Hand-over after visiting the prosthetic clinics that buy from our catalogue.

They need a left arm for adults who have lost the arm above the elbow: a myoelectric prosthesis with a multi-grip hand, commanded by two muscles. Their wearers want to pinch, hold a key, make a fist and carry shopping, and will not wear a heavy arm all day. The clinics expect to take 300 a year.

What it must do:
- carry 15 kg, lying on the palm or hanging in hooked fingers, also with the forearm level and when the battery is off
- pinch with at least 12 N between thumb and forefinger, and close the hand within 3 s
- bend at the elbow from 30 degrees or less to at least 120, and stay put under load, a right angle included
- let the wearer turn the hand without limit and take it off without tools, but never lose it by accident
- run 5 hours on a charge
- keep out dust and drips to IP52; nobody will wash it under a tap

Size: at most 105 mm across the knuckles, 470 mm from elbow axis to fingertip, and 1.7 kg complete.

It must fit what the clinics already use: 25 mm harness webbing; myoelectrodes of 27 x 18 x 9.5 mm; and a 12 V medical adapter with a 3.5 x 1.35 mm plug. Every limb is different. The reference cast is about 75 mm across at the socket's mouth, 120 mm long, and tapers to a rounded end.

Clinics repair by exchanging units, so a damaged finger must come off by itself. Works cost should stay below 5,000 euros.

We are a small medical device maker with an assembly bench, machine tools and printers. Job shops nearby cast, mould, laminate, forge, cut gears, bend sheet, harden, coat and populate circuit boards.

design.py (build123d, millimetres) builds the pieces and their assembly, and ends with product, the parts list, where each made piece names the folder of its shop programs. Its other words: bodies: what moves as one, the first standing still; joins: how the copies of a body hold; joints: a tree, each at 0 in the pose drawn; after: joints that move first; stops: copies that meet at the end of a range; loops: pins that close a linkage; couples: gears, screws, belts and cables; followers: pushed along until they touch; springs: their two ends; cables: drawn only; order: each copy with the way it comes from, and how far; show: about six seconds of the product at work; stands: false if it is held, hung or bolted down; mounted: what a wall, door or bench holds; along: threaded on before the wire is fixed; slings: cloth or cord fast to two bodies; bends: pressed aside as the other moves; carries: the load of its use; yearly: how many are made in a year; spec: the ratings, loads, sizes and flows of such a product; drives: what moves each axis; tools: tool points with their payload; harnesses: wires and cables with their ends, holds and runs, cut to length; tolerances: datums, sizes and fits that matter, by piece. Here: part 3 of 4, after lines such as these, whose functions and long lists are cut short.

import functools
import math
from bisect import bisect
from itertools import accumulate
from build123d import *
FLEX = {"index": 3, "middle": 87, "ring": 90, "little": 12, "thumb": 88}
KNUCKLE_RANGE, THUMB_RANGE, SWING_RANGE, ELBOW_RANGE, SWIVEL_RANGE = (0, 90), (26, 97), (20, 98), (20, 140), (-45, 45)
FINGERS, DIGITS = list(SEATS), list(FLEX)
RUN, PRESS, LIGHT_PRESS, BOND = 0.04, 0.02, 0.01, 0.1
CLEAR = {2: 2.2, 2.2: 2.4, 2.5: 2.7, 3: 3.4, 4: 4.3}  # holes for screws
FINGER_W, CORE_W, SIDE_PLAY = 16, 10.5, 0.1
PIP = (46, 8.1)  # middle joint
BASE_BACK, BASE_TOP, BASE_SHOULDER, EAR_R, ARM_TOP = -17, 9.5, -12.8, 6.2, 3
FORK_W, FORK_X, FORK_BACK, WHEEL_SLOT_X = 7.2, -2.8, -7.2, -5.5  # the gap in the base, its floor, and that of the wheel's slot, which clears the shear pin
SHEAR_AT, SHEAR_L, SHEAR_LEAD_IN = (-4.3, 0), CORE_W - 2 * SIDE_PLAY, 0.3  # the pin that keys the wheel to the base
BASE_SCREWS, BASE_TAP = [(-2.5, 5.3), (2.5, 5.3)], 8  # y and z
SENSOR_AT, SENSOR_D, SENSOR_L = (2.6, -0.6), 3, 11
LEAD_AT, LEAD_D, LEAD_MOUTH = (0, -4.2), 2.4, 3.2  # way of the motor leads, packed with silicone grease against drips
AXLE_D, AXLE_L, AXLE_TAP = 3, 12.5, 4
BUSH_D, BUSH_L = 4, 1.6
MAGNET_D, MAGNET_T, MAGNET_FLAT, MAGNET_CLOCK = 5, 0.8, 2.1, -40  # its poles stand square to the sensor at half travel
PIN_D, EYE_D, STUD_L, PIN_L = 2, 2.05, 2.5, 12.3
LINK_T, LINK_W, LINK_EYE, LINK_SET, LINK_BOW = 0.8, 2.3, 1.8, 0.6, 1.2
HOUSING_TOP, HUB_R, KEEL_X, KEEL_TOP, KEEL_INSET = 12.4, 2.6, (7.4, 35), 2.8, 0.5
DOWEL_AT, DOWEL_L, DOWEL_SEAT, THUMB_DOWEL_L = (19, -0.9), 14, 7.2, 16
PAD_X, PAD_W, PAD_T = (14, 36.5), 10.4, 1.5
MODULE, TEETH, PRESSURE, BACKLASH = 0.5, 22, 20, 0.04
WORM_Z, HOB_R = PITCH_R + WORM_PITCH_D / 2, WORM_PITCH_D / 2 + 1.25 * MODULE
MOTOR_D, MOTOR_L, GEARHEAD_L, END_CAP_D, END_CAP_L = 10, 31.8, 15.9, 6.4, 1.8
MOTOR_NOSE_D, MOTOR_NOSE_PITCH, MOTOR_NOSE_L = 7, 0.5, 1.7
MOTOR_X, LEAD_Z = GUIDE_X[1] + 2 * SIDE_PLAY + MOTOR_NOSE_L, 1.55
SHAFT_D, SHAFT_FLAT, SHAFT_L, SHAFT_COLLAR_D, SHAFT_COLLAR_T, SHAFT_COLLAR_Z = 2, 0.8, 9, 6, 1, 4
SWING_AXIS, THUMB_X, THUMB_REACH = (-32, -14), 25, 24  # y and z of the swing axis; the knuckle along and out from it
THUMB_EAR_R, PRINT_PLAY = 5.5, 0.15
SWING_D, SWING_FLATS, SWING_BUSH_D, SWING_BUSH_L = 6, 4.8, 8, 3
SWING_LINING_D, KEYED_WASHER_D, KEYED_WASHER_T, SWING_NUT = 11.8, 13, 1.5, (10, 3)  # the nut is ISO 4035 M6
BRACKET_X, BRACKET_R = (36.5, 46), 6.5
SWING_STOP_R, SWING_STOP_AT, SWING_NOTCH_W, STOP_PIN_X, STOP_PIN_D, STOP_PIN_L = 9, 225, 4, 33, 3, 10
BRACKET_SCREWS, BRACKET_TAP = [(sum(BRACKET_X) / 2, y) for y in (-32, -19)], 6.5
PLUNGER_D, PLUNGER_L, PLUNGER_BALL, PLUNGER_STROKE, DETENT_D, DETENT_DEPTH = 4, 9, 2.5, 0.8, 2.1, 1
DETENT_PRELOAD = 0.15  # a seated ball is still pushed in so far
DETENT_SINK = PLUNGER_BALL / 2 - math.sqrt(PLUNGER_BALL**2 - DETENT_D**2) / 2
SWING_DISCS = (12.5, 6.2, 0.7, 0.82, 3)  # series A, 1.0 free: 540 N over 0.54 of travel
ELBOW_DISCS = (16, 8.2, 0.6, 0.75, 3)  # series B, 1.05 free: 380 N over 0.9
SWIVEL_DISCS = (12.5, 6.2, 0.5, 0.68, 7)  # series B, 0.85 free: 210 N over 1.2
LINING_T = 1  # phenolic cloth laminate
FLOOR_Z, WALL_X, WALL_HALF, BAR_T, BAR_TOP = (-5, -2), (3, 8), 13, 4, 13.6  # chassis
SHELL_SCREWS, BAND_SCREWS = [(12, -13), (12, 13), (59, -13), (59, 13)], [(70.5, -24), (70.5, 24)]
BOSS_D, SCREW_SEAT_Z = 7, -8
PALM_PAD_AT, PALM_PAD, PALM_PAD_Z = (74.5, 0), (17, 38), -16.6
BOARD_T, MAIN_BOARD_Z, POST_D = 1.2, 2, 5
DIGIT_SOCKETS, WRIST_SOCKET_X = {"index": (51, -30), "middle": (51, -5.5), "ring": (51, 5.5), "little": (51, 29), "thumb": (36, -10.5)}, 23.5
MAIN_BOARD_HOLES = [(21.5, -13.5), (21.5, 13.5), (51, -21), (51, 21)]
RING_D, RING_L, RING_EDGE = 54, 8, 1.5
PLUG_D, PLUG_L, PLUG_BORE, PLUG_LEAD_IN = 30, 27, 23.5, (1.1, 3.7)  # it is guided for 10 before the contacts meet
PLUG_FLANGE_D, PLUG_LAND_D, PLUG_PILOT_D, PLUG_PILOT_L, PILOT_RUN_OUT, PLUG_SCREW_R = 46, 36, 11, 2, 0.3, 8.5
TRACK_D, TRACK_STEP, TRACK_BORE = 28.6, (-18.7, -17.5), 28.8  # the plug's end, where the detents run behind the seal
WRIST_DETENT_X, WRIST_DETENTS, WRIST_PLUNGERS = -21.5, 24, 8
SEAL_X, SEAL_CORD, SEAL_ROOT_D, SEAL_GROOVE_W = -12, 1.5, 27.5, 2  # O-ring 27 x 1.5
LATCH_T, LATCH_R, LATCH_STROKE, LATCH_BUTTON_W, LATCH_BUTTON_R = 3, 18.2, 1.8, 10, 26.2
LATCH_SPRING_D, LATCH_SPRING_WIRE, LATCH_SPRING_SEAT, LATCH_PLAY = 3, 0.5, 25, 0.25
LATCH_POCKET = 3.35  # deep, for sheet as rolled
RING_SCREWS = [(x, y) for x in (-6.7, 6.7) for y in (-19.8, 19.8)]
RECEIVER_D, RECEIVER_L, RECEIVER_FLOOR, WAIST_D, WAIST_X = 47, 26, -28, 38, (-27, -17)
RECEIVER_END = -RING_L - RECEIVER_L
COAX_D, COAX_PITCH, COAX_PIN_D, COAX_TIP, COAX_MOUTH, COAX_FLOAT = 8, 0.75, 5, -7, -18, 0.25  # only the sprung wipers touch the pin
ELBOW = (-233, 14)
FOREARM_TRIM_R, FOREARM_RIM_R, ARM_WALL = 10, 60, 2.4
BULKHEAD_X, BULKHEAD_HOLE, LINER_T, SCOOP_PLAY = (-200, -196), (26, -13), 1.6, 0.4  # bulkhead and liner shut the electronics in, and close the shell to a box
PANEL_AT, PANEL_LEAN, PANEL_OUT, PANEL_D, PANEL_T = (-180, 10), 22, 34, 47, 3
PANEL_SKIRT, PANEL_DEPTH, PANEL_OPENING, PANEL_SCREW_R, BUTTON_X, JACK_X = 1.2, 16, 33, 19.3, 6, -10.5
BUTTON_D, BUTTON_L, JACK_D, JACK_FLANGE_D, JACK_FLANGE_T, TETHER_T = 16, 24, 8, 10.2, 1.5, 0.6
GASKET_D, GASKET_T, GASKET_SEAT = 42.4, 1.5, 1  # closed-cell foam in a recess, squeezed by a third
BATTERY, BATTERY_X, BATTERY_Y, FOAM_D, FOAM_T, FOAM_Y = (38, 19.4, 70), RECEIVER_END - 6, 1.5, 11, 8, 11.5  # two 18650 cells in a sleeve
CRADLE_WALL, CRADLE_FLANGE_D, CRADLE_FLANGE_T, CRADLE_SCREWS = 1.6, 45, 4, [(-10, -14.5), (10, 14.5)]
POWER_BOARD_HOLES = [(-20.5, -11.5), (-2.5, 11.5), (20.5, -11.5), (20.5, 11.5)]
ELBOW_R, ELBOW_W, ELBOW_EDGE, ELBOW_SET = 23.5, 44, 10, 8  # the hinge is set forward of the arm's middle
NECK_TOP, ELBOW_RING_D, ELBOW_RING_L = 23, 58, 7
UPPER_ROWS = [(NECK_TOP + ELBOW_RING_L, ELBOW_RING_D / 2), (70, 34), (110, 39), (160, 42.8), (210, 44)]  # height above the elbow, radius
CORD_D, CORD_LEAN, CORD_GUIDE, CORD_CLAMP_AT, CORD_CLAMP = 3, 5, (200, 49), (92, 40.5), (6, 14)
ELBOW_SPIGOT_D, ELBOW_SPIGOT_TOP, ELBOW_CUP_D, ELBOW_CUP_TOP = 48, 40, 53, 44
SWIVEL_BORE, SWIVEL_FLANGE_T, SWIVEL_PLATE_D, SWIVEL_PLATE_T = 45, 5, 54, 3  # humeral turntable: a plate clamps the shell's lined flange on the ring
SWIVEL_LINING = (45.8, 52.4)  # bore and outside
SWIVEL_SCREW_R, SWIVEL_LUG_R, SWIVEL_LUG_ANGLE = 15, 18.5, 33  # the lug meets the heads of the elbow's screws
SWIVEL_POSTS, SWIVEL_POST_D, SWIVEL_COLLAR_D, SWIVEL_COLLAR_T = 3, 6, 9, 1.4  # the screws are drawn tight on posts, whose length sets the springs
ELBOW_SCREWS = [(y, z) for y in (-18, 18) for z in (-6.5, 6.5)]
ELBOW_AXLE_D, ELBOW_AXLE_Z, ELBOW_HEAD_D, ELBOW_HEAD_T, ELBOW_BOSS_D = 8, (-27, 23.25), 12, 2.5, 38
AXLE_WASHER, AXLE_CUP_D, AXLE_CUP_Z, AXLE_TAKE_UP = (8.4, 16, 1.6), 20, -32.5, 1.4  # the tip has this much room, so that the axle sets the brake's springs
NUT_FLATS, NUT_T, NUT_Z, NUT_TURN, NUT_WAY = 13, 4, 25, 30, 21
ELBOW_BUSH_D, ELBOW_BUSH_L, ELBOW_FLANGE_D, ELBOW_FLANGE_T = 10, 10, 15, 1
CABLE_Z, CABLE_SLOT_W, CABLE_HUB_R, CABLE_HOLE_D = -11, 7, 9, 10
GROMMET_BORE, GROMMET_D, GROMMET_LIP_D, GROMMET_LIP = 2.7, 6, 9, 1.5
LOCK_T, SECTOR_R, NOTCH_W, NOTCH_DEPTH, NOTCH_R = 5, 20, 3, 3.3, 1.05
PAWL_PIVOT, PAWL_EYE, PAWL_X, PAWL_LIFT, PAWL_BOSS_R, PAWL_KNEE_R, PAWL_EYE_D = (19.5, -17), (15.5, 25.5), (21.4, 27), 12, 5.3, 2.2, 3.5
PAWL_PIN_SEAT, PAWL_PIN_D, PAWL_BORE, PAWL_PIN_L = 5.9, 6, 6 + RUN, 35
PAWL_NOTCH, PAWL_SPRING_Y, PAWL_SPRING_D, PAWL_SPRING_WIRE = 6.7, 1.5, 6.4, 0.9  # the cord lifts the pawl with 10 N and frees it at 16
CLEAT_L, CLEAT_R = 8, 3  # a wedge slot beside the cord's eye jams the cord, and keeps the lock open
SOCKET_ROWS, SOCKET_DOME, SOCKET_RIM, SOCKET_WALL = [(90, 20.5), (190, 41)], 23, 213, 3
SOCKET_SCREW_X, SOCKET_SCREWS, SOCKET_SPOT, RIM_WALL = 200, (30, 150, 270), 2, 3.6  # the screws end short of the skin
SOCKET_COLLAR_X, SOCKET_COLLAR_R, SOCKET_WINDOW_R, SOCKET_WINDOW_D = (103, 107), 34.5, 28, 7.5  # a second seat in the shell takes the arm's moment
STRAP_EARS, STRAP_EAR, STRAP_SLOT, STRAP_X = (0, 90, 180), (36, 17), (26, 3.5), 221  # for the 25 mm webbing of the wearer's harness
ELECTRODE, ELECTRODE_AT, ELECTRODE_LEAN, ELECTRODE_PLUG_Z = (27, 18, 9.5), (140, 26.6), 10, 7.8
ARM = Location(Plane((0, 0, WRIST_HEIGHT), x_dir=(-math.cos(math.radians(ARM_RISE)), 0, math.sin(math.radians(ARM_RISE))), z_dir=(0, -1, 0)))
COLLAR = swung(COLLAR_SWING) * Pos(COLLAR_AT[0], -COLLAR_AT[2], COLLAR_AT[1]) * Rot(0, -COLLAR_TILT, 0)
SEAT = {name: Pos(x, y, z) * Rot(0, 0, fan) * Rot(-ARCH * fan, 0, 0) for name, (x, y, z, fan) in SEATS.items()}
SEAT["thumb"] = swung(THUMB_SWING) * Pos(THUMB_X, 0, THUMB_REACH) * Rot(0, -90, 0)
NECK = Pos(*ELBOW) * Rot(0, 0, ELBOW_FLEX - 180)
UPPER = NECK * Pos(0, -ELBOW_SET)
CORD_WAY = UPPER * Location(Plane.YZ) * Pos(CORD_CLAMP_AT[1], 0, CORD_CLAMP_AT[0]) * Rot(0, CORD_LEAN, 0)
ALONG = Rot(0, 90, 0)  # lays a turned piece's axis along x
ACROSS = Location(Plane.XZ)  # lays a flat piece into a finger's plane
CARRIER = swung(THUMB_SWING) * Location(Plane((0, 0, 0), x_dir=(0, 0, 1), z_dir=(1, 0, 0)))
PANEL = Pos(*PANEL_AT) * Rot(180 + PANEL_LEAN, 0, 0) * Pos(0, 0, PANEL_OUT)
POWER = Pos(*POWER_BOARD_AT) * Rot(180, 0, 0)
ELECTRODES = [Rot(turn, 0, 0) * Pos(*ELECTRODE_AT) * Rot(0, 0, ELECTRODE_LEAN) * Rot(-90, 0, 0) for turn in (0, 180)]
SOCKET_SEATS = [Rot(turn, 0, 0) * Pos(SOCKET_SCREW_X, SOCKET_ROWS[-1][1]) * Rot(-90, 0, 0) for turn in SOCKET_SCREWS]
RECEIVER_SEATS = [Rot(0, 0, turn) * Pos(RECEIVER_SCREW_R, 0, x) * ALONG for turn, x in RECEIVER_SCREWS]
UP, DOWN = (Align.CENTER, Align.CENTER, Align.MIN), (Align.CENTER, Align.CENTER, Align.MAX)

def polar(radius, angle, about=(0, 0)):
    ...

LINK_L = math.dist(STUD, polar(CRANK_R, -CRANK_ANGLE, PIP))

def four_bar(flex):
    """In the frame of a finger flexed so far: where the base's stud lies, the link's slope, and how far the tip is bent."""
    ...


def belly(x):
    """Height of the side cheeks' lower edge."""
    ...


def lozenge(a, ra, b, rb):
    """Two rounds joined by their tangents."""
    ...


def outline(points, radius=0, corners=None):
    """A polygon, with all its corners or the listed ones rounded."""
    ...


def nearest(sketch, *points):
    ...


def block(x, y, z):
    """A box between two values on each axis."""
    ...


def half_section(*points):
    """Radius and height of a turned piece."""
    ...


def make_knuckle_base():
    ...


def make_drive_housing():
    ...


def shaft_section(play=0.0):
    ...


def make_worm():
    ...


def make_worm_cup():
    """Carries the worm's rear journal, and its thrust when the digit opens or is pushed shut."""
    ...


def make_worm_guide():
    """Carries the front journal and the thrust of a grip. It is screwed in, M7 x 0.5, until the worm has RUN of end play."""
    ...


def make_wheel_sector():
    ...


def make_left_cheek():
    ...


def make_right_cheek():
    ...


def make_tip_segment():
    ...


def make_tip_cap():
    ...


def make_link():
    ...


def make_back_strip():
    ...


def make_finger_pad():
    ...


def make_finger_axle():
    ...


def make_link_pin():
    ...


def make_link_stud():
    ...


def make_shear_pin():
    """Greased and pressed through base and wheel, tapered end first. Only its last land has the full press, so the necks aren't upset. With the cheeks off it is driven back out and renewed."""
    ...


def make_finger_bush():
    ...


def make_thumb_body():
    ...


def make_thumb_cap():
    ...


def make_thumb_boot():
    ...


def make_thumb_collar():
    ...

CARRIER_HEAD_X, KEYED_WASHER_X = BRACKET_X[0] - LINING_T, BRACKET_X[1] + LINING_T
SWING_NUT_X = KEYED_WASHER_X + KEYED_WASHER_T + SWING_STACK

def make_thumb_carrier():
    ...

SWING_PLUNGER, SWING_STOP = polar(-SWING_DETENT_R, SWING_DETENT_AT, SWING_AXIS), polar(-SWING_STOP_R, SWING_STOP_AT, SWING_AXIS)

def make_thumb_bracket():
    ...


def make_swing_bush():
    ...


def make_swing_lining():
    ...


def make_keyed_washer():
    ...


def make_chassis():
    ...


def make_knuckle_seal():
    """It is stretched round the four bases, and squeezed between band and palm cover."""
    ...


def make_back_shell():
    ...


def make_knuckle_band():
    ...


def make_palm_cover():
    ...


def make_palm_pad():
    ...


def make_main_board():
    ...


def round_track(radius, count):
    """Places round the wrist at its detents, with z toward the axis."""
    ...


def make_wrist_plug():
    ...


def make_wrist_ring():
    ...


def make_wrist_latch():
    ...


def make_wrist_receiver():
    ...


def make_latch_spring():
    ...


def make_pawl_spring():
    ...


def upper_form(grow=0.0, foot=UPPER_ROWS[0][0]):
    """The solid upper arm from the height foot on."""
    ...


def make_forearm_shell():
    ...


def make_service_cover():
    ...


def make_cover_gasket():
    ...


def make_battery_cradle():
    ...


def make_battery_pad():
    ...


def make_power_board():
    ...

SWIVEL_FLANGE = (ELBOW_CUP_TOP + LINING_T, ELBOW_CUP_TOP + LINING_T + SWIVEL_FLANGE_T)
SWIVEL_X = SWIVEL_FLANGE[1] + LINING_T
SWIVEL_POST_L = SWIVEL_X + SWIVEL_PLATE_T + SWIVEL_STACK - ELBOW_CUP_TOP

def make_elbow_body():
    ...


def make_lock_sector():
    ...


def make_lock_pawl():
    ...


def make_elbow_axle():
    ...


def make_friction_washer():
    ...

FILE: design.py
def make_elbow_ring():
    shoulder, cup = NECK_TOP + ELBOW_RING_L, ELBOW_CUP_D / 2 - BOND
    with BuildPart() as ring:
        revolve(half_section((0, ELBOW_SPIGOT_TOP), (ELBOW_SPIGOT_D / 2, ELBOW_SPIGOT_TOP), (ELBOW_SPIGOT_D / 2, NECK_TOP + 0.5), (ELBOW_SPIGOT_D / 2 + 0.5, NECK_TOP), (ELBOW_RING_D / 2 - 0.6, NECK_TOP),
                             (ELBOW_RING_D / 2, NECK_TOP + 0.6), (ELBOW_RING_D / 2, shoulder), (cup, shoulder), (cup, ELBOW_CUP_TOP - 0.6), (cup - 0.6, ELBOW_CUP_TOP), (0, ELBOW_CUP_TOP)), Axis.Z)
        with Locations(*((y, z, ELBOW_CUP_TOP) for y, z in ELBOW_SCREWS)):
            Hole(CLEAR[3] / 2)
        with Locations((ELBOW_SET, CABLE_Z, ELBOW_CUP_TOP)):
            Hole(GROMMET_D / 2)
        with Locations((0, 0, ELBOW_CUP_TOP)), PolarLocations(SWIVEL_SCREW_R, SWIVEL_POSTS):
            Hole(4 / 2)  # M4
        add(block((0, ELBOW_RING_D), (-PAWL_NOTCH / 2, PAWL_NOTCH / 2), (NECK_TOP, NECK_TOP + PAWL_NOTCH)), mode=Mode.SUBTRACT)
    return ring.part


def make_swivel_plate():
    with BuildPart() as plate:
        Cylinder(SWIVEL_PLATE_D / 2, SWIVEL_PLATE_T, align=UP)
        with PolarLocations(SWIVEL_SCREW_R, SWIVEL_POSTS):
            Hole(SWIVEL_POST_D / 2 + SIDE_PLAY)
        with Locations((ELBOW_SET, CABLE_Z)):
            Hole(CABLE_HOLE_D / 2)
    return plate.part


def make_swivel_post():
    """Guides a stack of disc springs, and keys the swivel plate to the ring."""
    with BuildPart() as post:
        Cylinder((SWIVEL_POST_D - 2 * RUN) / 2, SWIVEL_POST_L, align=UP)
        with Locations((0, 0, SWIVEL_POST_L)):
            Cylinder(SWIVEL_COLLAR_D / 2, SWIVEL_COLLAR_T, align=UP)
        Hole((4 + BOND) / 2)
    return post.part


def make_swivel_lining():
    return make_sleeve(*SWIVEL_LINING, LINING_T, UP)


def make_upper_shell():
    foot, top, (seat, rim) = UPPER_ROWS[0][0], UPPER_ROWS[-1][0], SOCKET_ROWS[-1]
    (low, high), land = SOCKET_COLLAR_X, SOCKET_COLLAR_R + SIDE_PLAY
    with BuildPart() as shell:
        add(upper_form())
        with BuildSketch(Plane.YZ.offset(CORD_GUIDE[0])):  # eye for the lock cord
            SlotCenterPoint((CORD_GUIDE[1] - 5, 0), (CORD_GUIDE[1], 0), 8)
            add(lozenge((CORD_GUIDE[1], 0), 4, (CORD_GUIDE[1], -CLEAT_L), CLEAT_R))
            add(outline([(CORD_GUIDE[1] - CORD_D / 2, 0), (CORD_GUIDE[1] + CORD_D / 2, 0), (CORD_GUIDE[1] + 0.4, -CLEAT_L), (CORD_GUIDE[1] - 0.4, -CLEAT_L)]), mode=Mode.SUBTRACT)
            with Locations((CORD_GUIDE[1], 0)):
                Circle(CORD_D / 2 + 0.5, mode=Mode.SUBTRACT)
        extrude(amount=3, both=True)
        with BuildSketch():
            with BuildLine():
                wall = Spline((SWIVEL_FLANGE[1], SWIVEL_PLATE_D / 2 + 0.5), *((x, r - ARM_WALL) for x, r in UPPER_ROWS[1:-1]), (seat - 2, rim + PRINT_PLAY))
                Polyline(wall @ 1, (top, rim + PRINT_PLAY), (top, 0), (foot, 0), (foot, ELBOW_RING_D), (foot + PRINT_PLAY, ELBOW_RING_D), (foot + PRINT_PLAY, ELBOW_CUP_D / 2),
                         (SWIVEL_FLANGE[0], ELBOW_CUP_D / 2), *((x, SWIVEL_BORE / 2) for x in SWIVEL_FLANGE), wall @ 0)
            make_face()
            add(outline([(low - 12, land), (high + 1, land), (high + 6, land + 3.5), (low, land + 2.5)]), mode=Mode.SUBTRACT)  # seat of the socket's collar
        revolve(axis=Axis.X, mode=Mode.SUBTRACT)
        with BuildSketch(Plane.YZ.offset(SWIVEL_FLANGE[0])):  # lug that ends the turntable's travel
            add(outline([(0, 0), *(polar(ELBOW_CUP_D / 2, 90 + side * SWIVEL_LUG_ANGLE / 2) for side in (-1, 1))]))
            Circle(SWIVEL_LUG_R, mode=Mode.SUBTRACT)
        extrude(amount=SWIVEL_FLANGE_T)
        with Locations(*SOCKET_SEATS):
            Cylinder(CLEAR[3] / 2, 8, mode=Mode.SUBTRACT)
            with Locations((0, 0, SOCKET_SPOT)):
                Cylinder(3.2, 3, align=UP, mode=Mode.SUBTRACT)
    return shell.part


def make_inner_socket():
    (end, tip), (seat, rim) = SOCKET_ROWS
    floor, hollow = (end + SOCKET_WALL, tip - SOCKET_WALL + 0.6), rim - RIM_WALL
    with BuildPart() as ears:
        with BuildSketch(*(Rot(turn - 90, 0, 0) for turn in STRAP_EARS)):
            with Locations((SOCKET_RIM, 0)):
                RectangleRounded(2 * STRAP_EAR[1], STRAP_EAR[0], 7)
            with Locations((STRAP_X, 0)):
                SlotOverall(*STRAP_SLOT, rotation=90, mode=Mode.SUBTRACT)
        extrude(amount=rim + 1)
        add(Pos(SOCKET_RIM, 0) * ALONG * make_sleeve(2 * (hollow + SIDE_PLAY), 2 * (rim - SIDE_PLAY), 2 * STRAP_EAR[1], UP), mode=Mode.INTERSECT)
    with BuildPart() as socket:
        with BuildSketch(Plane.XZ) as wall:
            with BuildLine():
                Polyline((SOCKET_RIM, hollow), (seat, hollow), floor, (floor[0], 0), (end, 0), (end, tip), (seat, rim), (SOCKET_RIM, rim))
                ThreePointArc((SOCKET_RIM, rim), (SOCKET_RIM + RIM_WALL / 2, rim - RIM_WALL / 2), (SOCKET_RIM, hollow))
            make_face()
            fillet(nearest(wall, (end, tip)), SOCKET_DOME)
            fillet(nearest(wall, floor), SOCKET_DOME - SOCKET_WALL)
        revolve(axis=Axis.X)
        add(ears.part)
        with BuildSketch(Plane.YZ.offset(SOCKET_COLLAR_X[0])):  # collar, with windows that pass the electrodes' plugs
            Circle(SOCKET_COLLAR_R)
            Circle(tip + 0.5, mode=Mode.SUBTRACT)
            with PolarLocations(SOCKET_WINDOW_R, 2):
                Circle(SOCKET_WINDOW_D / 2, mode=Mode.SUBTRACT)
        extrude(amount=SOCKET_COLLAR_X[1] - SOCKET_COLLAR_X[0])
        with BuildSketch(*(place * Pos(0, 0, 1.5) for place in ELECTRODES)):  # frames round the electrodes
            RectangleRounded(ELECTRODE[0] + 9, ELECTRODE[1] + 4, 5)
        extrude(amount=3.5)
        with BuildSketch(*ELECTRODES):
            RectangleRounded(ELECTRODE[0] + 0.3, ELECTRODE[1] + 0.3, 4)
        extrude(amount=8, both=True, mode=Mode.SUBTRACT)
        with Locations(*SOCKET_SEATS):
            Cylinder(4 / 2, 10, mode=Mode.SUBTRACT)  # heat-set insert M3
    return socket.part


def make_cord_clamp():  # a sleeve that sits on the cord by friction
    with BuildPart() as clamp:
        Cylinder(CORD_CLAMP[0] / 2, CORD_CLAMP[1])
        fillet(clamp.edges().filter_by(GeomType.CIRCLE), 1)
        Hole(CORD_D / 2)
    return clamp.part


# ---- Bought parts ----


def make_screw(kind, d, length):
    """ISO 4762 cap, ISO 7380 button, ISO 10642 countersunk, or a pan head for plastics."""
    with BuildPart() as part:
        Cylinder(d / 2, length, align=DOWN)
        chamfer(part.edges().sort_by(Axis.Z)[0], 0.1 * d)
        if kind == "countersunk":
            top, key = 0, 0.63 * d
            Cone(d / 2, 1.12 * d, 0.62 * d, align=DOWN)
        else:
            head, top, key, edge = {"cap": ({2: 3.8, 2.5: 4.5, 3: 5.5, 4: 7}.get(d), d, 0.8 * d, 0.1 * d), "button": (1.9 * d, 0.55 * d, 0.63 * d, 0.45 * d), "pan": (1.9 * d, 0.8 * d, 0.7 * d, 0.35 * d)}[kind]
            Cylinder(head / 2, top, align=UP)
            fillet(part.edges().sort_by(Axis.Z)[-1], edge)
        with BuildSketch(Plane.XY.offset(top)):
            RegularPolygon(key / 2, 6, major_radius=False)
        extrude(amount=-0.42 * d, mode=Mode.SUBTRACT)
    return part.part


def make_sleeve(bore, outside, length, align):
    with BuildPart() as part:
        Cylinder(outside / 2, length, align=align)
        Hole(bore / 2)
    return part.part


def make_insert(d, length):
    return make_sleeve(d, d + 1, length, DOWN)


def make_disc_spring(outside, bore, thick, high):
    with BuildPart() as disc:
        revolve(half_section((bore / 2, high / 2), (bore / 2, high / 2 - thick), (outside / 2, -high / 2), (outside / 2, thick - high / 2)), Axis.Z)
    return disc.part


def make_dowel(d, length):
    with BuildPart() as dowel:
        Cylinder(d / 2, length, align=UP)
        chamfer(dowel.edges().filter_by(GeomType.CIRCLE), d / 10)
    return dowel.part


def make_gearmotor():
    with BuildPart() as motor:
        Cylinder(MOTOR_D / 2, GEARHEAD_L, align=UP)
        Cylinder(MOTOR_D / 2 - 0.05, MOTOR_L - END_CAP_L, align=UP)
        Cylinder(END_CAP_D / 2, MOTOR_L, align=UP)  # its terminals stay within the can's round, and the leads go round it: the nose may tighten at any angle
        Cylinder(MOTOR_NOSE_D / 2, MOTOR_NOSE_L, align=DOWN)
        Cylinder((SHAFT_D + RUN) / 2, 2 * SHAFT_COLLAR_Z, mode=Mode.SUBTRACT)
        with Locations((0, 0, SHAFT_COLLAR_Z)):
            Cylinder((SHAFT_COLLAR_D + RUN) / 2, SHAFT_COLLAR_T + RUN, mode=Mode.SUBTRACT)
    return motor.part


def make_sensor_magnet():
    with BuildPart() as magnet:
        Cylinder(MAGNET_D / 2, MAGNET_T, align=UP)
        Hole(AXLE_D / 2)
        split(bisect_by=Plane.YZ.offset(MAGNET_FLAT), keep=Keep.BOTTOM)
    return magnet.part


def make_gearmotor_shaft():
    with BuildPart() as shaft:
        extrude(shaft_section(0.03), -SHAFT_L)
        Cylinder(SHAFT_D / 2 - 0.015, SHAFT_COLLAR_Z, align=UP)
        with Locations((0, 0, SHAFT_COLLAR_Z)):
            Cylinder(SHAFT_COLLAR_D / 2, SHAFT_COLLAR_T)  # the last planet carrier keeps it in the gearhead
    return shaft.part


def make_plunger():
    with BuildPart() as plunger:
        Cylinder(PLUNGER_D / 2, PLUNGER_L, align=DOWN)
        chamfer(plunger.edges().filter_by(GeomType.CIRCLE), 0.3)
        Cylinder(PLUNGER_BALL / 2 - 0.01, 1, align=DOWN, mode=Mode.SUBTRACT)  # rolled in, keeps the ball
        with Locations((0, 0, -0.15)):
            Cylinder(PLUNGER_BALL / 2 + 0.05, 0.6 * PLUNGER_L, align=DOWN, mode=Mode.SUBTRACT)
        with Locations((0, 0, -PLUNGER_L)):
            Box(PLUNGER_D, 0.6, 0.7, align=UP, mode=Mode.SUBTRACT)
    return plunger.part


def make_plunger_ball():
    with BuildPart() as ball:
        with Locations((0, 0, PLUNGER_STROKE - PLUNGER_BALL / 2)):
            Sphere(PLUNGER_BALL / 2)
    return ball.part


def make_wrist_seal():
    with BuildPart() as seal:
        Torus((SEAL_ROOT_D + PLUG_D) / 4, SEAL_CORD / 2)
    return seal.part


def make_coaxial_plug():
    with BuildPart() as plug:
        revolve(half_section((0, RECEIVER_END - 4), (5.5, RECEIVER_END - 4), (5.5, RECEIVER_END), (COAX_D / 2, RECEIVER_END), (COAX_D / 2, RECEIVER_FLOOR),
                             (COAX_PIN_D / 2, RECEIVER_FLOOR), (COAX_PIN_D / 2, COAX_TIP - 1), (COAX_PIN_D / 2 - 1, COAX_TIP), (0, COAX_TIP)), Axis.Z)
    return plug.part


def make_coaxial_socket():
    bore, end = COAX_PIN_D / 2 + COAX_FLOAT, WALL_X[0] + PLUG_PILOT_L
    with BuildPart() as socket:
        revolve(half_section((0, COAX_TIP + 1), (bore, COAX_TIP + 1), (bore, COAX_MOUTH + 1), (bore + 1, COAX_MOUTH), (5, COAX_MOUTH), (5, 0), (COAX_D / 2, 0), (COAX_D / 2, end), (0, end)), Axis.Z)
    return socket.part


def make_battery():
    with BuildPart() as battery:
        with BuildSketch(Plane.YZ):
            SlotOverall(*BATTERY[:2])
        extrude(amount=-BATTERY[2])
    return battery.part


def make_electrode():
    with BuildPart() as electrode:
        with BuildSketch():
            RectangleRounded(*ELECTRODE[:2], 4)
        extrude(amount=ELECTRODE[2])
        fillet(electrode.edges().group_by(Axis.Z)[-1], 2.5)
        with Locations((0, 0, 5)):
            Box(ELECTRODE[0] + 8, 8, 1.2, align=UP)  # suspension legs
        with GridLocations(9, 0, 3, 1):
            Box(4, 12, 0.6, align=DOWN)  # skin contacts
        with Locations(Pos(-ELECTRODE[0] / 2, 0, ELECTRODE_PLUG_Z) * Rot(0, 90, 0)):  # socket JST SH 3
            Box(3.4, 5.4, 4.5, align=UP)
            Box(2, 4.1, 3, align=UP, mode=Mode.SUBTRACT)
    return electrode.part


def make_grommet():
    panel = ELBOW_CUP_TOP - ELBOW_SPIGOT_TOP
    with BuildPart() as grommet:
        with Locations((0, 0, -GROMMET_LIP), (0, 0, panel)):
            Cylinder(GROMMET_LIP_D / 2, GROMMET_LIP, align=UP)
        fillet(grommet.edges().filter_by(GeomType.CIRCLE), 0.5)
        Cylinder(GROMMET_D / 2, panel, align=UP)
        Hole(GROMMET_BORE / 2)
    return grommet.part


def make_elbow_bush():
    with BuildPart() as bush:
        Cylinder(ELBOW_FLANGE_D / 2, ELBOW_FLANGE_T, align=UP)
        Cylinder(ELBOW_BUSH_D / 2, ELBOW_BUSH_L - ELBOW_FLANGE_T, align=DOWN)
        Hole(ELBOW_AXLE_D / 2)
    return bush.part


def make_power_switch():
    with BuildPart() as switch:
        Cylinder(9, 2, align=UP)
        chamfer(switch.edges().sort_by(Axis.Z)[-1], 0.8)
        Cylinder(BUTTON_D / 2, 15, align=DOWN)
        Cylinder(BUTTON_D / 2 - 1, BUTTON_L - 5, align=DOWN)
        with Locations((0, 0, -BUTTON_L)), GridLocations(0, 3, 1, 4):
            Box(2, 0.5, 5, align=UP)
        with Locations((0, 0, 2)):
            Cylinder(6.1, 5.1, align=DOWN, mode=Mode.SUBTRACT)
    return switch.part


def make_power_button():
    with BuildPart() as button:
        with Locations((0, 0, -0.5)):
            Cylinder(6, 2.8, align=UP)
        fillet(button.edges().sort_by(Axis.Z)[-1], 0.25)
    return button.part


def make_charging_socket():
    with BuildPart() as socket:
        Cylinder(JACK_FLANGE_D / 2, JACK_FLANGE_T, align=UP)
        Cylinder(JACK_D / 2, 12, align=DOWN)
        with Locations((0, 0, -7.5)):
            Cylinder(1.95, 9, align=UP, mode=Mode.SUBTRACT)
            Cylinder(0.65, 8, align=UP)
        with Locations((0, 0, -12)), GridLocations(0, 2.6, 1, 3):
            Box(1.6, 0.3, 5, align=DOWN)
    return socket.part


def make_charging_socket_cap():
    """A plug on a tether, whose ring seals under the socket's flange."""
    with BuildPart() as cap:
        with BuildSketch(Plane.YZ), Locations((JACK_FLANGE_D / 2, JACK_FLANGE_T / 2)):
            SlotCenterToCenter(4, JACK_FLANGE_T + 2 * TETHER_T)
            SlotCenterToCenter(4, JACK_FLANGE_T, mode=Mode.SUBTRACT)
        extrude(amount=1.5, both=True)
        Cylinder(JACK_FLANGE_D / 2, TETHER_T, align=DOWN)
        Hole(JACK_D / 2)
        with Locations((0, 0, JACK_FLANGE_T)):
            Cylinder(JACK_FLANGE_D / 2, 2 * TETHER_T, align=UP)
        add(Pos(0, 0, JACK_FLANGE_T) * make_sleeve(1.6, 3.9, 4, DOWN))
    return cap.part


def make_nut(d, flats, height):
    with BuildPart() as nut:
        with BuildSketch():
            RegularPolygon(flats / 2, 6, major_radius=False, rotation=30)
            Circle(d / 2, mode=Mode.SUBTRACT)
        extrude(amount=-height)
    return nut.part


def make_thin_nut(d, flats, height):
    with BuildPart() as nut:
        with BuildSketch():
            RegularPolygon(flats / 2, 6, major_radius=False)
        extrude(amount=height)
        Hole(d / 2)
    return nut.part


# ---- Places ----


def stacked(discs):
    """Each disc spring faces the other way than the one below it."""
    return [Pos(0, 0, (k + 0.5) * discs[3]) * Rot(180 * k, 0, 0) for k in range(discs[4])]


BASE = {digit: ARM * SEAT[digit] for digit in DIGITS}
DIGIT = {digit: BASE[digit] * Rot(0, FLEX[digit], 0) for digit in DIGITS}
TIP = {finger: DIGIT[finger] * Pos(PIP[0], 0, PIP[1]) * Rot(0, four_bar(FLEX[finger])[2], 0) for finger in FINGERS}
LINK = {finger: DIGIT[finger] * ACROSS * Pos(*four_bar(FLEX[finger])[0]) * Rot(0, 0, four_bar(FLEX[finger])[1]) for finger in FINGERS}
DRIVE = {digit: DIGIT[digit] * Pos(0, 0, WORM_Z) * ALONG for digit in DIGITS}
WORM = {digit: DRIVE[digit] * Rot(0, 0, 180 + TEETH * FLEX[digit]) for digit in DIGITS}
PIVOTS = [place * ACROSS for place in (*DIGIT.values(), *TIP.values())]  # five knuckles, then four middle joints
LEFT_RIGHT, OVER = (-1, 1), Rot(180, 0, 0)
LINK_Y, BELLY_SLOPE = (PIN_L - LINK_T) / 2, math.degrees(math.atan(belly(1) - belly(0)))
PAD_SEAT = Pos(sum(PAD_X) / 2, 0, belly(sum(PAD_X) / 2) + KEEL_INSET) * Rot(0, -BELLY_SLOPE, 0) * OVER
SWING, WRIST, HINGE = ARM * Pos(0, *SWING_AXIS) * ALONG, ARM * ALONG, ARM * Pos(*ELBOW)
PLUNGERS = [place * Pos(0, 0, DETENT_SINK - PLUNGER_STROKE)
            for place in (*(WRIST * spot for spot in round_track(TRACK_D / 2, WRIST_PLUNGERS)), ARM * Pos(CARRIER_HEAD_X, *SWING_PLUNGER) * ALONG * OVER)]
UPPER_ARM, ELBOW_BODY = ARM * UPPER, ARM * NECK
UPRIGHT = UPPER_ARM * Location(Plane.YZ)  # z up the arm, x to its front
COVER = ARM * PANEL
SWITCH, JACK = COVER * Pos(BUTTON_X, 0, PANEL_T), COVER * Pos(JACK_X, 0, PANEL_T + TETHER_T)
CORD = ARM * CORD_WAY
SWIVEL_SCREWS = [UPRIGHT * place for place in PolarLocations(SWIVEL_SCREW_R, SWIVEL_POSTS)]
GROMMETS = [UPRIGHT * Pos(ELBOW_SET, CABLE_Z, ELBOW_SPIGOT_TOP), ARM * Pos(BULKHEAD_X[0], *BULKHEAD_HOLE) * ALONG]

if __name__ == "__main__":
    base, wheel, housing, worm = make_knuckle_base(), make_wheel_sector(), make_drive_housing(), make_worm()
    left_cheek, right_cheek, tip, cap, link = make_left_cheek(), make_right_cheek(), make_tip_segment(), make_tip_cap(), make_link()
    strip, finger_pad, axle, bush, stud, link_pin = make_back_strip(), make_finger_pad(), make_finger_axle(), make_finger_bush(), make_link_stud(), make_link_pin()
    gearmotor, shaft, sensor, shear_pin = make_gearmotor(), make_gearmotor_shaft(), make_dowel(SENSOR_D, SENSOR_L), make_shear_pin()
    cup, guide, magnet, dowel = make_worm_cup(), make_worm_guide(), make_sensor_magnet(), make_dowel(PIN_D, DOWEL_L)
    swing_bush, elbow_bush, plunger, ball = make_swing_bush(), make_elbow_bush(), make_plunger(), make_plunger_ball()
    battery_pad, electrode, grommet, friction_washer = make_battery_pad(), make_electrode(), make_grommet(), make_friction_washer()
    disc_spring, elbow_spring, swing_spring = (make_disc_spring(*discs[:4]) for discs in (SWIVEL_DISCS, ELBOW_DISCS, SWING_DISCS))
    swing_lining, swivel_lining, swivel_post, cap_4x20, sunk_2x8 = make_swing_lining(), make_swivel_lining(), make_swivel_post(), make_screw("cap", 4, 20), make_screw("countersunk", 2, 8)
    sunk_2x5, sunk_25x6, sunk_25x12, pan_22 = make_screw("countersunk", 2, 5), make_screw("countersunk", 2.5, 6), make_screw("countersunk", 2.5, 12), make_screw("pan", 2.2, 6.5)

    cap_2x5, cap_25x8, cap_25x10, cap_3x8, button_3x5 = make_screw("cap", 2, 5), make_screw("cap", 2.5, 8), make_screw("cap", 2.5, 10), make_screw("cap", 3, 8), make_screw("button", 3, 5)
    insert_2x3, insert_25x4, insert_3x3, insert_3x6 = make_insert(2, 3), make_insert(2.5, 4), make_insert(3, 3), make_insert(3, 6)

    assembly = Compound(children=[
        UPPER_ARM * make_inner_socket(),  # Inner socket-1
        UPPER_ARM * make_upper_shell(),  # Upper shell-1
        *[UPPER_ARM * place * electrode for place in ELECTRODES],  # Electrode
        *[UPPER_ARM * place * insert_3x3 for place in SOCKET_SEATS],  # Socket insert
        *[UPPER_ARM * place * Pos(0, 0, SOCKET_SPOT) * button_3x5 for place in SOCKET_SEATS],  # Socket screw
        CORD * make_cord_clamp(),  # Cord clamp-1
        UPRIGHT * make_elbow_ring(),  # Elbow ring-1
        UPRIGHT * Pos(0, 0, SWIVEL_X) * make_swivel_plate(),  # Swivel plate-1
        *[UPRIGHT * Pos(0, 0, x) * swivel_lining for x in (ELBOW_CUP_TOP, SWIVEL_FLANGE[1])],  # Swivel lining
        *[post * Pos(0, 0, SWIVEL_X + SWIVEL_PLATE_T) * place * disc_spring for post in SWIVEL_SCREWS for place in stacked(SWIVEL_DISCS)],  # Disc spring
        *[post * Pos(0, 0, ELBOW_CUP_TOP) * swivel_post for post in SWIVEL_SCREWS],  # Swivel post
        *[post * Pos(0, 0, ELBOW_CUP_TOP + SWIVEL_POST_L + SWIVEL_COLLAR_T) * cap_4x20 for post in SWIVEL_SCREWS],  # Swivel screw
        *[place * grommet for place in GROMMETS],  # Grommet
        ELBOW_BODY * make_elbow_body(),  # Elbow body-1
        *[UPRIGHT * Pos(x, y, ELBOW_SPIGOT_TOP) * insert_3x6 for x, y in ELBOW_SCREWS],  # Elbow insert
        *[UPRIGHT * Pos(x, y, ELBOW_CUP_TOP) * cap_3x8 for x, y in ELBOW_SCREWS],  # Elbow screw
        *[ELBOW_BODY * turn * Pos(0, 0, ELBOW_W / 2 - ELBOW_FLANGE_T) * elbow_bush for turn in (Rot(), OVER)],  # Elbow bush
        *[ELBOW_BODY * turn * Pos(0, 0, ELBOW_W / 2) * friction_washer for turn in (Rot(), OVER)],  # Friction washer
        ELBOW_BODY * Pos(0, 0, -LOCK_T / 2) * make_lock_pawl(),  # Lock pawl-1
        ELBOW_BODY * Pos(*PAWL_PIVOT, -PAWL_PIN_L / 2) * make_dowel(PAWL_PIN_D, PAWL_PIN_L),  # Pawl pin-1
        ELBOW_BODY * Pos(PAWL_X[1], PAWL_SPRING_Y) * ALONG * make_pawl_spring(),  # Pawl spring-1
        HINGE * Pos(0, 0, -LOCK_T / 2) * make_lock_sector(),  # Lock sector-1
        HINGE * make_elbow_axle(),  # Elbow axle-1
        HINGE * Pos(0, 0, ELBOW_AXLE_Z[0]) * OVER * make_sleeve(*AXLE_WASHER, UP),  # Axle washer-1
        *[HINGE * Pos(0, 0, ELBOW_AXLE_Z[0] - AXLE_WASHER[2]) * OVER * place * elbow_spring for place in stacked(ELBOW_DISCS)],  # Elbow spring
        HINGE * Pos(0, 0, NUT_Z) * Rot(0, 0, NUT_TURN) * make_thin_nut(ELBOW_AXLE_D, NUT_FLATS, NUT_T),  # Axle nut-1
        ARM * make_forearm_shell(),  # Forearm shell-1
        COVER * make_service_cover(),  # Service cover-1
        COVER * Pos(0, 0, -GASKET_SEAT) * make_cover_gasket(),  # Cover gasket-1
        *[COVER * Pos(side * PANEL_SCREW_R, 0, -GASKET_SEAT) * insert_2x3 for side in LEFT_RIGHT],  # Cover insert
        *[COVER * Pos(side * PANEL_SCREW_R, 0, PANEL_T) * sunk_2x8 for side in LEFT_RIGHT],  # Cover screw
        SWITCH * make_power_switch(),  # Power switch-1
        SWITCH * make_power_button(),  # Power button-1
        SWITCH * Pos(0, 0, -PANEL_T) * make_nut(BUTTON_D, 18, 3),  # Switch nut-1
        JACK * make_charging_socket(),  # Charging socket-1
        JACK * make_charging_socket_cap(),  # Charging socket cap-1
        JACK * Pos(0, 0, -PANEL_T - TETHER_T) * make_nut(JACK_D, 10, 2),  # Charging socket nut-1
        ARM * make_battery_cradle(),  # Battery cradle-1
        *[WRIST * Pos(-z, y, RECEIVER_END - CRADLE_FLANGE_T) * OVER * cap_25x8 for y, z in CRADLE_SCREWS],  # Cradle screw
        ARM * Pos(BATTERY_X, BATTERY_Y) * make_battery(),  # Battery-1
        *[WRIST * Pos(0, side * FOAM_Y, RECEIVER_END) * OVER * battery_pad for side in LEFT_RIGHT],  # Battery pad
        ARM * POWER * make_power_board(),  # Power board-1
        *[ARM * POWER * Pos(x, y, BOARD_T) * pan_22 for x, y in POWER_BOARD_HOLES],  # Power board screw
        WRIST * make_wrist_receiver(),  # Wrist receiver-1
        *[WRIST * seat * sunk_25x6 for seat in RECEIVER_SEATS],  # Receiver screw
        WRIST * make_coaxial_plug(),  # Coaxial plug-1
        WRIST * make_wrist_ring(),  # Wrist ring-1
        *[WRIST * Pos(x, y) * sunk_25x12 for x, y in RING_SCREWS],  # Ring screw
        WRIST * Pos(LATCH_STROKE, 0, -RING_L) * make_wrist_latch(),  # Wrist latch-1
        WRIST * Pos(-LATCH_SPRING_SEAT, 0, LATCH_POCKET / 2 - RING_L) * ALONG * make_latch_spring(),  # Latch spring-1
        *[place * Pos(0, 0, DETENT_PRELOAD) * plunger for place in PLUNGERS],  # Detent plunger
        *[place * ball for place in PLUNGERS],  # Detent ball
        WRIST * make_wrist_plug(),  # Wrist plug-1
        WRIST * Pos(0, 0, SEAL_X) * make_wrist_seal(),  # Wrist seal-1
        WRIST * make_coaxial_socket(),  # Coaxial socket-1
        *[WRIST * place * OVER * cap_3x8 for place in PolarLocations(PLUG_SCREW_R, 4)],  # Plug screw
        ARM * make_chassis(),  # Chassis-1
        ARM * Pos(0, 0, MAIN_BOARD_Z) * make_main_board(),  # Main board-1
        *[ARM * Pos(x, y, MAIN_BOARD_Z + BOARD_T) * cap_2x5 for x, y in MAIN_BOARD_HOLES],  # Main board screw
        ARM * make_back_shell(),  # Back shell-1
        ARM * make_knuckle_band(),  # Knuckle band-1
        ARM * make_knuckle_seal(),  # Knuckle seal-1
        ARM * make_palm_cover(),  # Palm cover-1
        ARM * Pos(*PALM_PAD_AT, PALM_PAD_Z) * OVER * make_palm_pad(),  # Palm pad-1
        *[ARM * Pos(x, y, FLOOR_Z[1]) * OVER * insert_25x4 for x, y in SHELL_SCREWS + BAND_SCREWS],  # Shell insert
        *[ARM * Pos(x, y, SCREW_SEAT_Z) * OVER * cap_25x10 for x, y in SHELL_SCREWS + BAND_SCREWS],  # Shell screw
        ARM * make_thumb_bracket(),  # Thumb bracket-1
        *[ARM * Pos(x, y, FLOOR_Z[1]) * cap_3x8 for x, y in BRACKET_SCREWS],  # Bracket screw
        *[SWING * Pos(0, 0, x) * turn * swing_bush for x, turn in zip(BRACKET_X, (OVER, Rot()))],  # Swing bush
        ARM * Pos(STOP_PIN_X, *SWING_STOP) * ALONG * make_dowel(STOP_PIN_D, STOP_PIN_L),  # Stop pin-1
        ARM * CARRIER * make_thumb_carrier(),  # Thumb carrier-1
        *[SWING * Pos(0, 0, x) * swing_lining for x in (CARRIER_HEAD_X, BRACKET_X[1])],  # Swing lining
        ARM * CARRIER * Pos(0, 0, KEYED_WASHER_X) * make_keyed_washer(),  # Keyed washer-1
        *[SWING * Pos(0, 0, KEYED_WASHER_X + KEYED_WASHER_T) * place * swing_spring for place in stacked(SWING_DISCS)],  # Swing spring
        SWING * Pos(0, 0, SWING_NUT_X) * make_thin_nut(SWING_D, *SWING_NUT),  # Swing nut-1
        ARM * COLLAR * make_thumb_collar(),  # Thumb collar-1
        ARM * COLLAR * make_thumb_boot(),  # Thumb boot-1
        DIGIT["thumb"] * make_thumb_body(),  # Thumb body-1
        DIGIT["thumb"] * make_thumb_cap(),  # Thumb cap-1
        DIGIT["thumb"] * ACROSS * Pos(*DOWEL_AT, -THUMB_DOWEL_L / 2) * make_dowel(PIN_D, THUMB_DOWEL_L),  # Thumb dowel-1
        *[BASE[digit] * base for digit in DIGITS],  # Knuckle base
        *[BASE[digit] * Pos(BASE_BACK - BAR_T, y, z) * ALONG * OVER * cap_25x8 for digit in DIGITS for y, z in BASE_SCREWS],  # Base screw
        *[BASE[digit] * ACROSS * wheel for digit in DIGITS],  # Wheel sector
        *[BASE[digit] * ACROSS * Pos(*SHEAR_AT) * shear_pin for digit in DIGITS],  # Shear pin
        *[BASE[digit] * Pos(BASE_BACK, *SENSOR_AT) * ALONG * sensor for digit in DIGITS],  # Hall sensor
        *[DIGIT[digit] * ACROSS * Pos(0, 0, -AXLE_L / 2) * Rot(0, 0, MAGNET_CLOCK) * magnet for digit in DIGITS],  # Sensor magnet
        *[DIGIT[digit] * housing for digit in DIGITS],  # Drive housing
        *[WORM[digit] * worm for digit in DIGITS],  # Worm
        *[DRIVE[digit] * cup for digit in DIGITS],  # Worm cup
        *[DRIVE[digit] * guide for digit in DIGITS],  # Worm guide
        *[DRIVE[digit] * Pos(0, 0, MOTOR_X) * gearmotor for digit in DIGITS],  # Gearmotor
        *[WORM[digit] * Pos(0, 0, MOTOR_X) * shaft for digit in DIGITS],  # Gearmotor shaft
        *[pivot * axle for pivot in PIVOTS],  # Finger axle
        *[pivot * Pos(0, 0, side * (CORE_W - BUSH_L) / 2) * bush for pivot in PIVOTS for side in LEFT_RIGHT],  # Finger bush
        *[pivot * turn * Pos(0, 0, FINGER_W / 2) * sunk_2x5 for pivot in PIVOTS for turn in (OVER, Rot())],  # Axle screw
        *[DIGIT[finger] * left_cheek for finger in FINGERS],  # Left cheek
        *[DIGIT[finger] * right_cheek for finger in FINGERS],  # Right cheek
        *[DIGIT[finger] * ACROSS * Pos(*DOWEL_AT, -DOWEL_L / 2) * dowel for finger in FINGERS],  # Finger dowel
        *[DIGIT[finger] * strip for finger in FINGERS],  # Back strip
        *[DIGIT[finger] * PAD_SEAT * finger_pad for finger in FINGERS],  # Finger pad
        *[LINK[finger] * Pos(0, 0, side * (PIN_L - STUD_L) / 2) * stud for finger in FINGERS for side in LEFT_RIGHT],  # Link stud
        *[LINK[finger] * Pos(0, 0, side * LINK_Y - LINK_T / 2) * link for finger in FINGERS for side in LEFT_RIGHT],  # Link
        *[LINK[finger] * Pos(LINK_L, 0) * link_pin for finger in FINGERS],  # Link pin
        *[TIP[finger] * tip for finger in FINGERS],  # Tip segment
        *[TIP[finger] * cap for finger in FINGERS],  # Tip cap
    ])


# ---- Product ----

X, Y, Z = Vector(1, 0, 0), Vector(0, 1, 0), Vector(0, 0, 1)
NUMBER = {digit: k + 1 for k, digit in enumerate(DIGITS)}
GREEN, GOLD, OLIVE, BEIGE, BLACK = "#212b2b paint", "#a8922c paint", "#6f6a1e paint", "#d2a17c plastic", "#262626 rubber"
ALUMINIUM, STAINLESS, BRONZE = "aluminium 7075-T6", "stainless steel 303", "phosphor bronze"


def at(frame, *point):
    return list((frame * Pos(*point or (0, 0))).position)


def way(frame, direction):
    return list((frame * Pos(direction)).position - frame.position)


def each(name, count):
    return [f"{name}-{k + 1}" for k in range(count)]


def one(number, *names):
    return [f"{name}-{number}" for name in names]


def pair(number, *names):
    """The left and the right copy at a digit or pivot."""
    return [f"{name}-{k}" for name in names for k in (2 * number - 1, 2 * number)]


def made(material, finish, *names, **more):
    return {name: {"folder": name.lower().replace(" ", "_"), "material": material, "finish": finish, **more} for name in names}


def standard(size, *names, **more):
    return {name: {"bought": size, **more} for name in names}


def unit(name, sold_as, material, finish, grams, *threads):
    return {name: {"bought": sold_as, "material": material, "finish": finish, "grams": grams, **({"threads": list(threads)} if threads else {})}}


def disc(name, size, grams):
    return standard(f"disc spring DIN 2093 {size}", name, material="spring steel 51CrV4", finish="blackened steel", grams=grams, flexible=True)


def thread(male, d, pitch, start, end):
    return {"male": male, "d": d, "pitch": pitch, "from": [0, 0, start], "to": [0, 0, end]}


def joint(name, kind, on, moves, frame, axis, **more):
    return {"name": name, "type": kind, "on": on, "moves": moves, "at": at(frame), "axis": way(frame, axis), **more}


def put(copies, frame=None, direction=None, travel=20, **more):
    step = {"put": [copies] if isinstance(copies, str) else copies}
    return step | ({"from": way(frame, direction.normalized()), "travel": travel} if frame else {}) | more


def group(name, *steps):
    return {"group": name, "steps": list(steps)}


def from_both_sides(frame, copies, travel=12):
    return [put(copies[0::2], frame, Y, travel), put(copies[1::2], frame, -Y, travel)]


def digit_bodies(digit):
    n, m = NUMBER[digit], NUMBER[digit] + len(DIGITS)
    core = [*one(n, "Drive housing", "Gearmotor", "Finger axle", "Sensor magnet", "Worm cup", "Worm guide"), *pair(n, "Axle screw")]
    worm = {f"{digit} worm": one(n, "Worm", "Gearmotor shaft")}
    if digit == "thumb":
        return {digit: [*core, *one(1, "Thumb body", "Thumb cap", "Thumb dowel")], **worm}
    return {digit: [*core, *one(n, "Left cheek", "Right cheek", "Finger dowel", "Back strip", "Finger pad"), *one(m, "Finger axle"), *pair(m, "Axle screw")], **worm,
            f"{digit} tip": [*one(n, "Tip segment", "Tip cap", "Link pin"), *pair(m, "Finger bush")],
            **{f"{digit} {side} link": [link] for side, link in zip(("left", "right"), pair(n, "Link"))}}


def digit_joins(digit):
    n, m = NUMBER[digit], NUMBER[digit] + len(DIGITS)
    joins = [*([bush, f"Knuckle base-{n}", "press"] for bush in pair(n, "Finger bush")), *([*one(n, "Shear pin", piece), "press"] for piece in ("Knuckle base", "Wheel sector")),
             *([*one(n, piece, "Drive housing"), "glue"] for piece in ("Worm cup", "Worm guide")), [*one(n, "Hall sensor", "Knuckle base"), "glue"]]  # retaining compound, in the guide's thread too
    if digit == "thumb":  # the caps are stretched over the ribs and barbs of their cores; they are also bedded in RTV silicone on primer
        return [*joins, ["Thumb dowel-1", f"Drive housing-{n}", "press"], ["Thumb cap-1", "Thumb body-1", "snap"]]
    return [*joins, *([stud, f"Knuckle base-{n}", "press"] for stud in pair(n, "Link stud")), *([bush, f"Tip segment-{n}", "press"] for bush in pair(m, "Finger bush")),
            [*one(n, "Finger dowel", "Drive housing"), "press"], [*one(n, "Link pin", "Tip segment"), "press"], [*one(n, "Tip cap", "Tip segment"), "snap"],
            [*one(n, "Back strip", "Gearmotor"), "glue"], [*one(n, "Finger pad", "Drive housing"), "glue"]]  # with silicone, which peels when a motor is changed


def digit_joints(digit):
    seat, limits = ("thumb carrier", THUMB_RANGE) if digit == "thumb" else ("palm", KNUCKLE_RANGE)
    joints = [joint(digit, "hinge", seat, digit, DIGIT[digit], Y, range=[end - FLEX[digit] for end in limits]), joint(f"{digit} worm", "hinge", digit, f"{digit} worm", DRIVE[digit], Z)]
    if digit in FINGERS:
        joints.append(joint(f"{digit} middle joint", "hinge", digit, f"{digit} tip", TIP[digit], Y))
        joints += [joint(f"{digit} {side} link", "hinge", seat, f"{digit} {side} link", LINK[digit] * Pos(0, 0, sign * LINK_Y), -Z) for side, sign in zip(("left", "right"), LEFT_RIGHT)]
    return joints


def digit_steps(digit):
    """A digit is built aside as a module."""
    n, m, base, frame = NUMBER[digit], NUMBER[digit] + len(DIGITS), BASE[digit], DIGIT[digit]
    steps = [group(f"{digit} drive", put(f"Drive housing-{n}"), *(put(piece, frame, X, 45) for piece in (*one(n, "Worm cup", "Worm", "Worm guide"), one(n, "Gearmotor", "Gearmotor shaft")))),
             put(f"Knuckle base-{n}"), *from_both_sides(base, pair(n, "Finger bush") + (pair(n, "Link stud") if digit in FINGERS else [])), put(f"Hall sensor-{n}", base, -X)]
    if FLEX[digit] > 45:
        steps += [put(f"Wheel sector-{n}", base, -Z), put(f"@{digit} drive", base, X, 25)]
    else:  # the housing goes in folded, and its tail is turned under the hood
        steps += [put(f"@{digit} drive", base, X, 25, turn={"at": at(base), "axis": way(base, Y), "angle": 90 - FLEX[digit]}), put(f"Wheel sector-{n}", base, -Z)]
    steps += [put(f"Finger axle-{n}", frame, Y), put(f"Shear pin-{n}", frame, Y), put(f"Sensor magnet-{n}", frame, Y)]
    if digit == "thumb":
        return group(digit, *steps, put("Thumb body-1", frame, X, 60), put("Thumb dowel-1", frame, Y, 25), *from_both_sides(frame, pair(n, "Axle screw")),
                     put("Thumb boot-1", frame, X, 120), put("Thumb collar-1", ARM * COLLAR, -Z, 25), put("Thumb cap-1", frame, X, 60))
    (left_link, right_link), screws = pair(n, "Link"), pair(n, "Axle screw") + pair(m, "Axle screw")
    return group(digit, group(f"{digit} tip", put(f"Tip segment-{n}"), *from_both_sides(frame, pair(m, "Finger bush")), put(f"Link pin-{n}", frame, Y), put(f"Finger axle-{m}", frame, Y)),
                 *steps, put(f"Finger dowel-{n}", frame, Y), put(left_link, frame, Y), put(f"Left cheek-{n}", frame, Y), put(f"@{digit} tip", frame, -Y), put(screws[0::2], frame, Y),
                 put(right_link, frame, -Y), put(f"Right cheek-{n}", frame, -Y), put(screws[1::2], frame, -Y),
                 put(f"Back strip-{n}", frame, Z), put(f"Finger pad-{n}", frame, -Z), put(f"Tip cap-{n}", TIP[digit], X, 40))


def lead(copy, frame, point, out, row, pitch, by="lead"):
    return {"on": copy, "by": by, "at": at(frame, *point), "out": way(frame, out), "row": way(frame, row), "pitch": pitch}


def digit_harness(digit):
    """Two motor leads are potted in the mouth of the keel's channel, pass under the wheel and slide in the base; three come from the sensor. Their housing goes on after threading."""
    n, base, frame, name = NUMBER[digit], BASE[digit], DIGIT[digit], digit.upper()
    behind_seat, (x, y) = BASE_BACK - BAR_T - 1, DIGIT_SOCKETS[digit]
    knuckle = [at(frame, KEEL_X[1] / 2, 0, LEAD_Z), at(base * Rot(0, FLEX[digit] / 2, 0), 6, 0, -4), at(base, WHEEL_SLOT_X - 1, *LEAD_AT), at(base, behind_seat, *LEAD_AT)]
    over = [at(ARM, *point) for point in (*DIGIT_WAYS[digit], (x, y, 13))]
    motor, sensor = DIGIT_LEADS[digit]
    return {"name": digit.title(), "after": "Main board screw-1",
            "ends": {"motor": lead(f"Gearmotor-{n}", frame, (MOTOR_X + MOTOR_L - 0.5, 0, WORM_Z - END_CAP_D / 2), -Z, Y, 1.2, "solder") | {"after": f"Gearmotor-{n}"},
                     "sensor": lead(f"Hall sensor-{n}", base, (BASE_BACK, *SENSOR_AT), -X, Z, 0.75),
                     "board": {"board": "Main board-1", "ref": f"J{n}", "fitted_in_place": True, "keyed": "by the colour of its signal wire"}},
            "holds": {"keel": {"by": "glue", "on": f"Gearmotor-{n}", "at": at(frame, KEEL_X[1] + 1, 0, LEAD_Z), "along": way(frame, X), "after": f"Gearmotor-{n}"}},
            "runs": [["motor", 5, "keel", motor, *knuckle, *over, "board"], ["sensor", sensor, at(base, behind_seat, *SENSOR_AT), *over, "board"]],
            "wires": [[f"{name}_A", "board.1", "motor.1", "AWG30 flex red", 0.28], [f"{name}_B", "board.2", "motor.2", "AWG30 flex blue", 0.28], ["+3V3", "board.3", "sensor.1", "AWG30 flex orange", 0.002],
                      ["GND", "board.4", "sensor.2", "AWG30 flex black", 0.002], [f"{name}_ANGLE", "board.5", "sensor.3", f"AWG30 flex {DIGIT_COLOURS[digit]}", 0.001]]}


def wrist_wires(start, end):
    return [[net, f"{start}.{k}", f"{end}.{k}", f"AWG26 silicone {colour}", amps]
            for k, (net, colour, amps) in enumerate((("+7V4", "red", 1.8), ("GND", "black", 1.8), ("EMG_OPEN", "yellow", 0.001), ("EMG_CLOSE", "green", 0.001)), 1)]


def coiled(start, radius, end):
    """An electrode's lead: through the socket's collar, then wound down inside the upper shell from one angle to another."""
    turns = [at(UPRIGHT, *polar(radius, start + (end - start) * k / 6), 92 - 4 * k) for k in range(1, 7)]
    return [at(UPRIGHT, *polar(SOCKET_WINDOW_R, start), sum(SOCKET_COLLAR_X) / 2), *turns]


def pose(**angles):
    return {digit: angle - FLEX[digit] for digit, angle in angles.items()}


DETENTS = {**{f"wrist detent {k + 1}": ("forearm", "Wrist plug-1") for k in range(WRIST_PLUNGERS)}, "swing detent": ("palm", "Thumb carrier-1")}  # where each sits, and what it holds
SWING_DETENT = len(DETENTS)
DIGIT_WAYS = {"index": [(66, -34, 6), (56, -31, 15)], "middle": [(67, -7, 6), (56, -5.5, 16)], "ring": [(67, 7, 6), (56, 5.5, 16)], "little": [(66, 34, 6), (56, 30, 15)],
              "thumb": [(29, -25, -4), (30, -23, 8), (33, -17, 17)]}
DIGIT_LEADS = {"index": (101, 45), "middle": (99, 45), "ring": (98, 48), "little": (101, 45), "thumb": (114, 65)}  # free lengths to motor and sensor
DIGIT_COLOURS = {"index": "white", "middle": "yellow", "ring": "green", "little": "violet", "thumb": "grey"}  # of the sensor's signal wire
PAYLOAD = 15  # kg
GEARMOTOR = "coreless DC gear motor 10 x 16 mm, 7.4 V 1.5 W, stall 1.05 A, steel planetary gearbox 112:1 for 0.1 N m continuous and 0.2 N m peak, M7 nose, solder terminals on the end cap"
PLUNGER = "ball plunger M4 x 9, slot, steel, heavy spring 12 to 22 N, with thread lock"
PUSH_BUTTON = "latching push button switch 16 mm, short body, stainless, 3 A, IP65, with 12 V ring lamp, panel seal and nut"
DC_SOCKET = "charging socket 3.5 x 1.35 with break contact, M8, 12 V 1 A, IP67, with nut and tethered cap"

product = {
    "name": "Myoelectric arm prosthesis with multi-grip hand, left",
    "yearly": 300,
    "pieces": {
        **made(STAINLESS, "stainless steel", "Knuckle base"),  # not magnetic, for the sensor in it
        **made(STAINLESS, "stainless steel", "Swivel post"),
        **made(ALUMINIUM, "#6b726d anodised", "Left cheek", "Right cheek"),
        **made(ALUMINIUM, "aluminium", "Drive housing", "Tip segment", "Thumb bracket", "Chassis", "Wrist receiver", "Swivel plate"),
        **made(ALUMINIUM, "gold", "Wrist ring", "Elbow ring"),
        **made("stainless steel 420", "stainless steel", "Worm", "Finger axle", "Link stud", "Link pin", "Thumb carrier", "Keyed washer", "Wrist plug", "Elbow axle", "Lock sector", "Lock pawl"),
        **made(BRONZE, "bronze", "Worm cup", "Worm guide", "Finger bush", "Swing bush", "Shear pin"),
        **made(BRONZE, "bronze", "Wheel sector"),
        **made("stainless spring steel 301", "stainless steel", "Link"),
        **made("stainless steel 304", "stainless steel", "Wrist latch", "Latch spring", "Pawl spring"),
        **made("silicone", BLACK, "Tip cap", "Thumb cap", "Thumb boot"),
        **made("silicone", "#5b5c62 rubber", "Knuckle seal"),
        **made("rubber NBR", BLACK, "Finger pad", "Palm pad"),
        **made("cork", "cork", "Friction washer"),
        **made("phenolic laminate", "brown plastic", "Swing lining", "Swivel lining"),
        **made("foam", "black foam", "Battery pad", "Cover gasket"),
        **made("PA12", GREEN, "Back shell", "Knuckle band", "Palm cover", "Forearm shell", "Upper shell"),
        **made("PA12", OLIVE, "Back strip"),
        **made("PA12", GOLD, "Thumb collar"),
        **made("PA12", "#6c706e paint", "Thumb body"),
        **made("PA12", BEIGE, "Elbow body", "Service cover"),
        **made("PA12", "white plastic", "Inner socket", "Battery cradle", "Cord clamp"),

        **made("FR4", "green plastic", "Main board", "Power board"),
        **unit("Gearmotor", GEARMOTOR, "steel", "nickel", 14, thread(True, MOTOR_NOSE_D, MOTOR_NOSE_PITCH, 0, -MOTOR_NOSE_L)),
        **unit("Gearmotor shaft", GEARMOTOR, "steel", "steel", 0.4),
        **unit("Hall sensor", "linear Hall sensor in a 3 mm barrel, 3.3 V, 60 mV/mT, with leads", "brass", "black plastic", 0.4),
        **unit("Sensor magnet", "encoder ring magnet 5 x 3 x 0.8, magnetised across, index flat at its north pole, neodymium", "neodymium magnet", "nickel", 0.08),
        **unit("Detent plunger", PLUNGER, "mild steel", "blackened steel", 0.67, thread(True, PLUNGER_D, 0.7, -PLUNGER_L, 0)),
        **unit("Detent ball", PLUNGER, "hardened steel", "hardened steel", 0.064),
        **unit("Stop pin", "hardened dowel ISO 8734, 3 m6 x 10", "hardened steel", "steel", 0.55),
        **unit("Pawl pin", "hardened dowel ISO 8734, 6 m6 x 35", "hardened steel", "steel", 7.7),
        **disc("Disc spring", "B, 12.5 x 6.2 x 0.5, 293 N", 0.36),
        **disc("Elbow spring", "B, 16 x 8.2 x 0.6, 410 N", 0.7),
        **disc("Swing spring", "A, 12.5 x 6.2 x 0.7, 660 N", 0.51),
        **unit("Elbow bush", "flanged plain bush 8 x 10 x 10, flange 15, plastic", "filled pa6 with solid lubricant", "dark grey plastic", 0.55),
        **unit("Grommet", "slit rubber grommet for a 6 mm hole in a 4 mm panel, grips 2.7 to 3 mm", "rubber", "black rubber", 0.3),
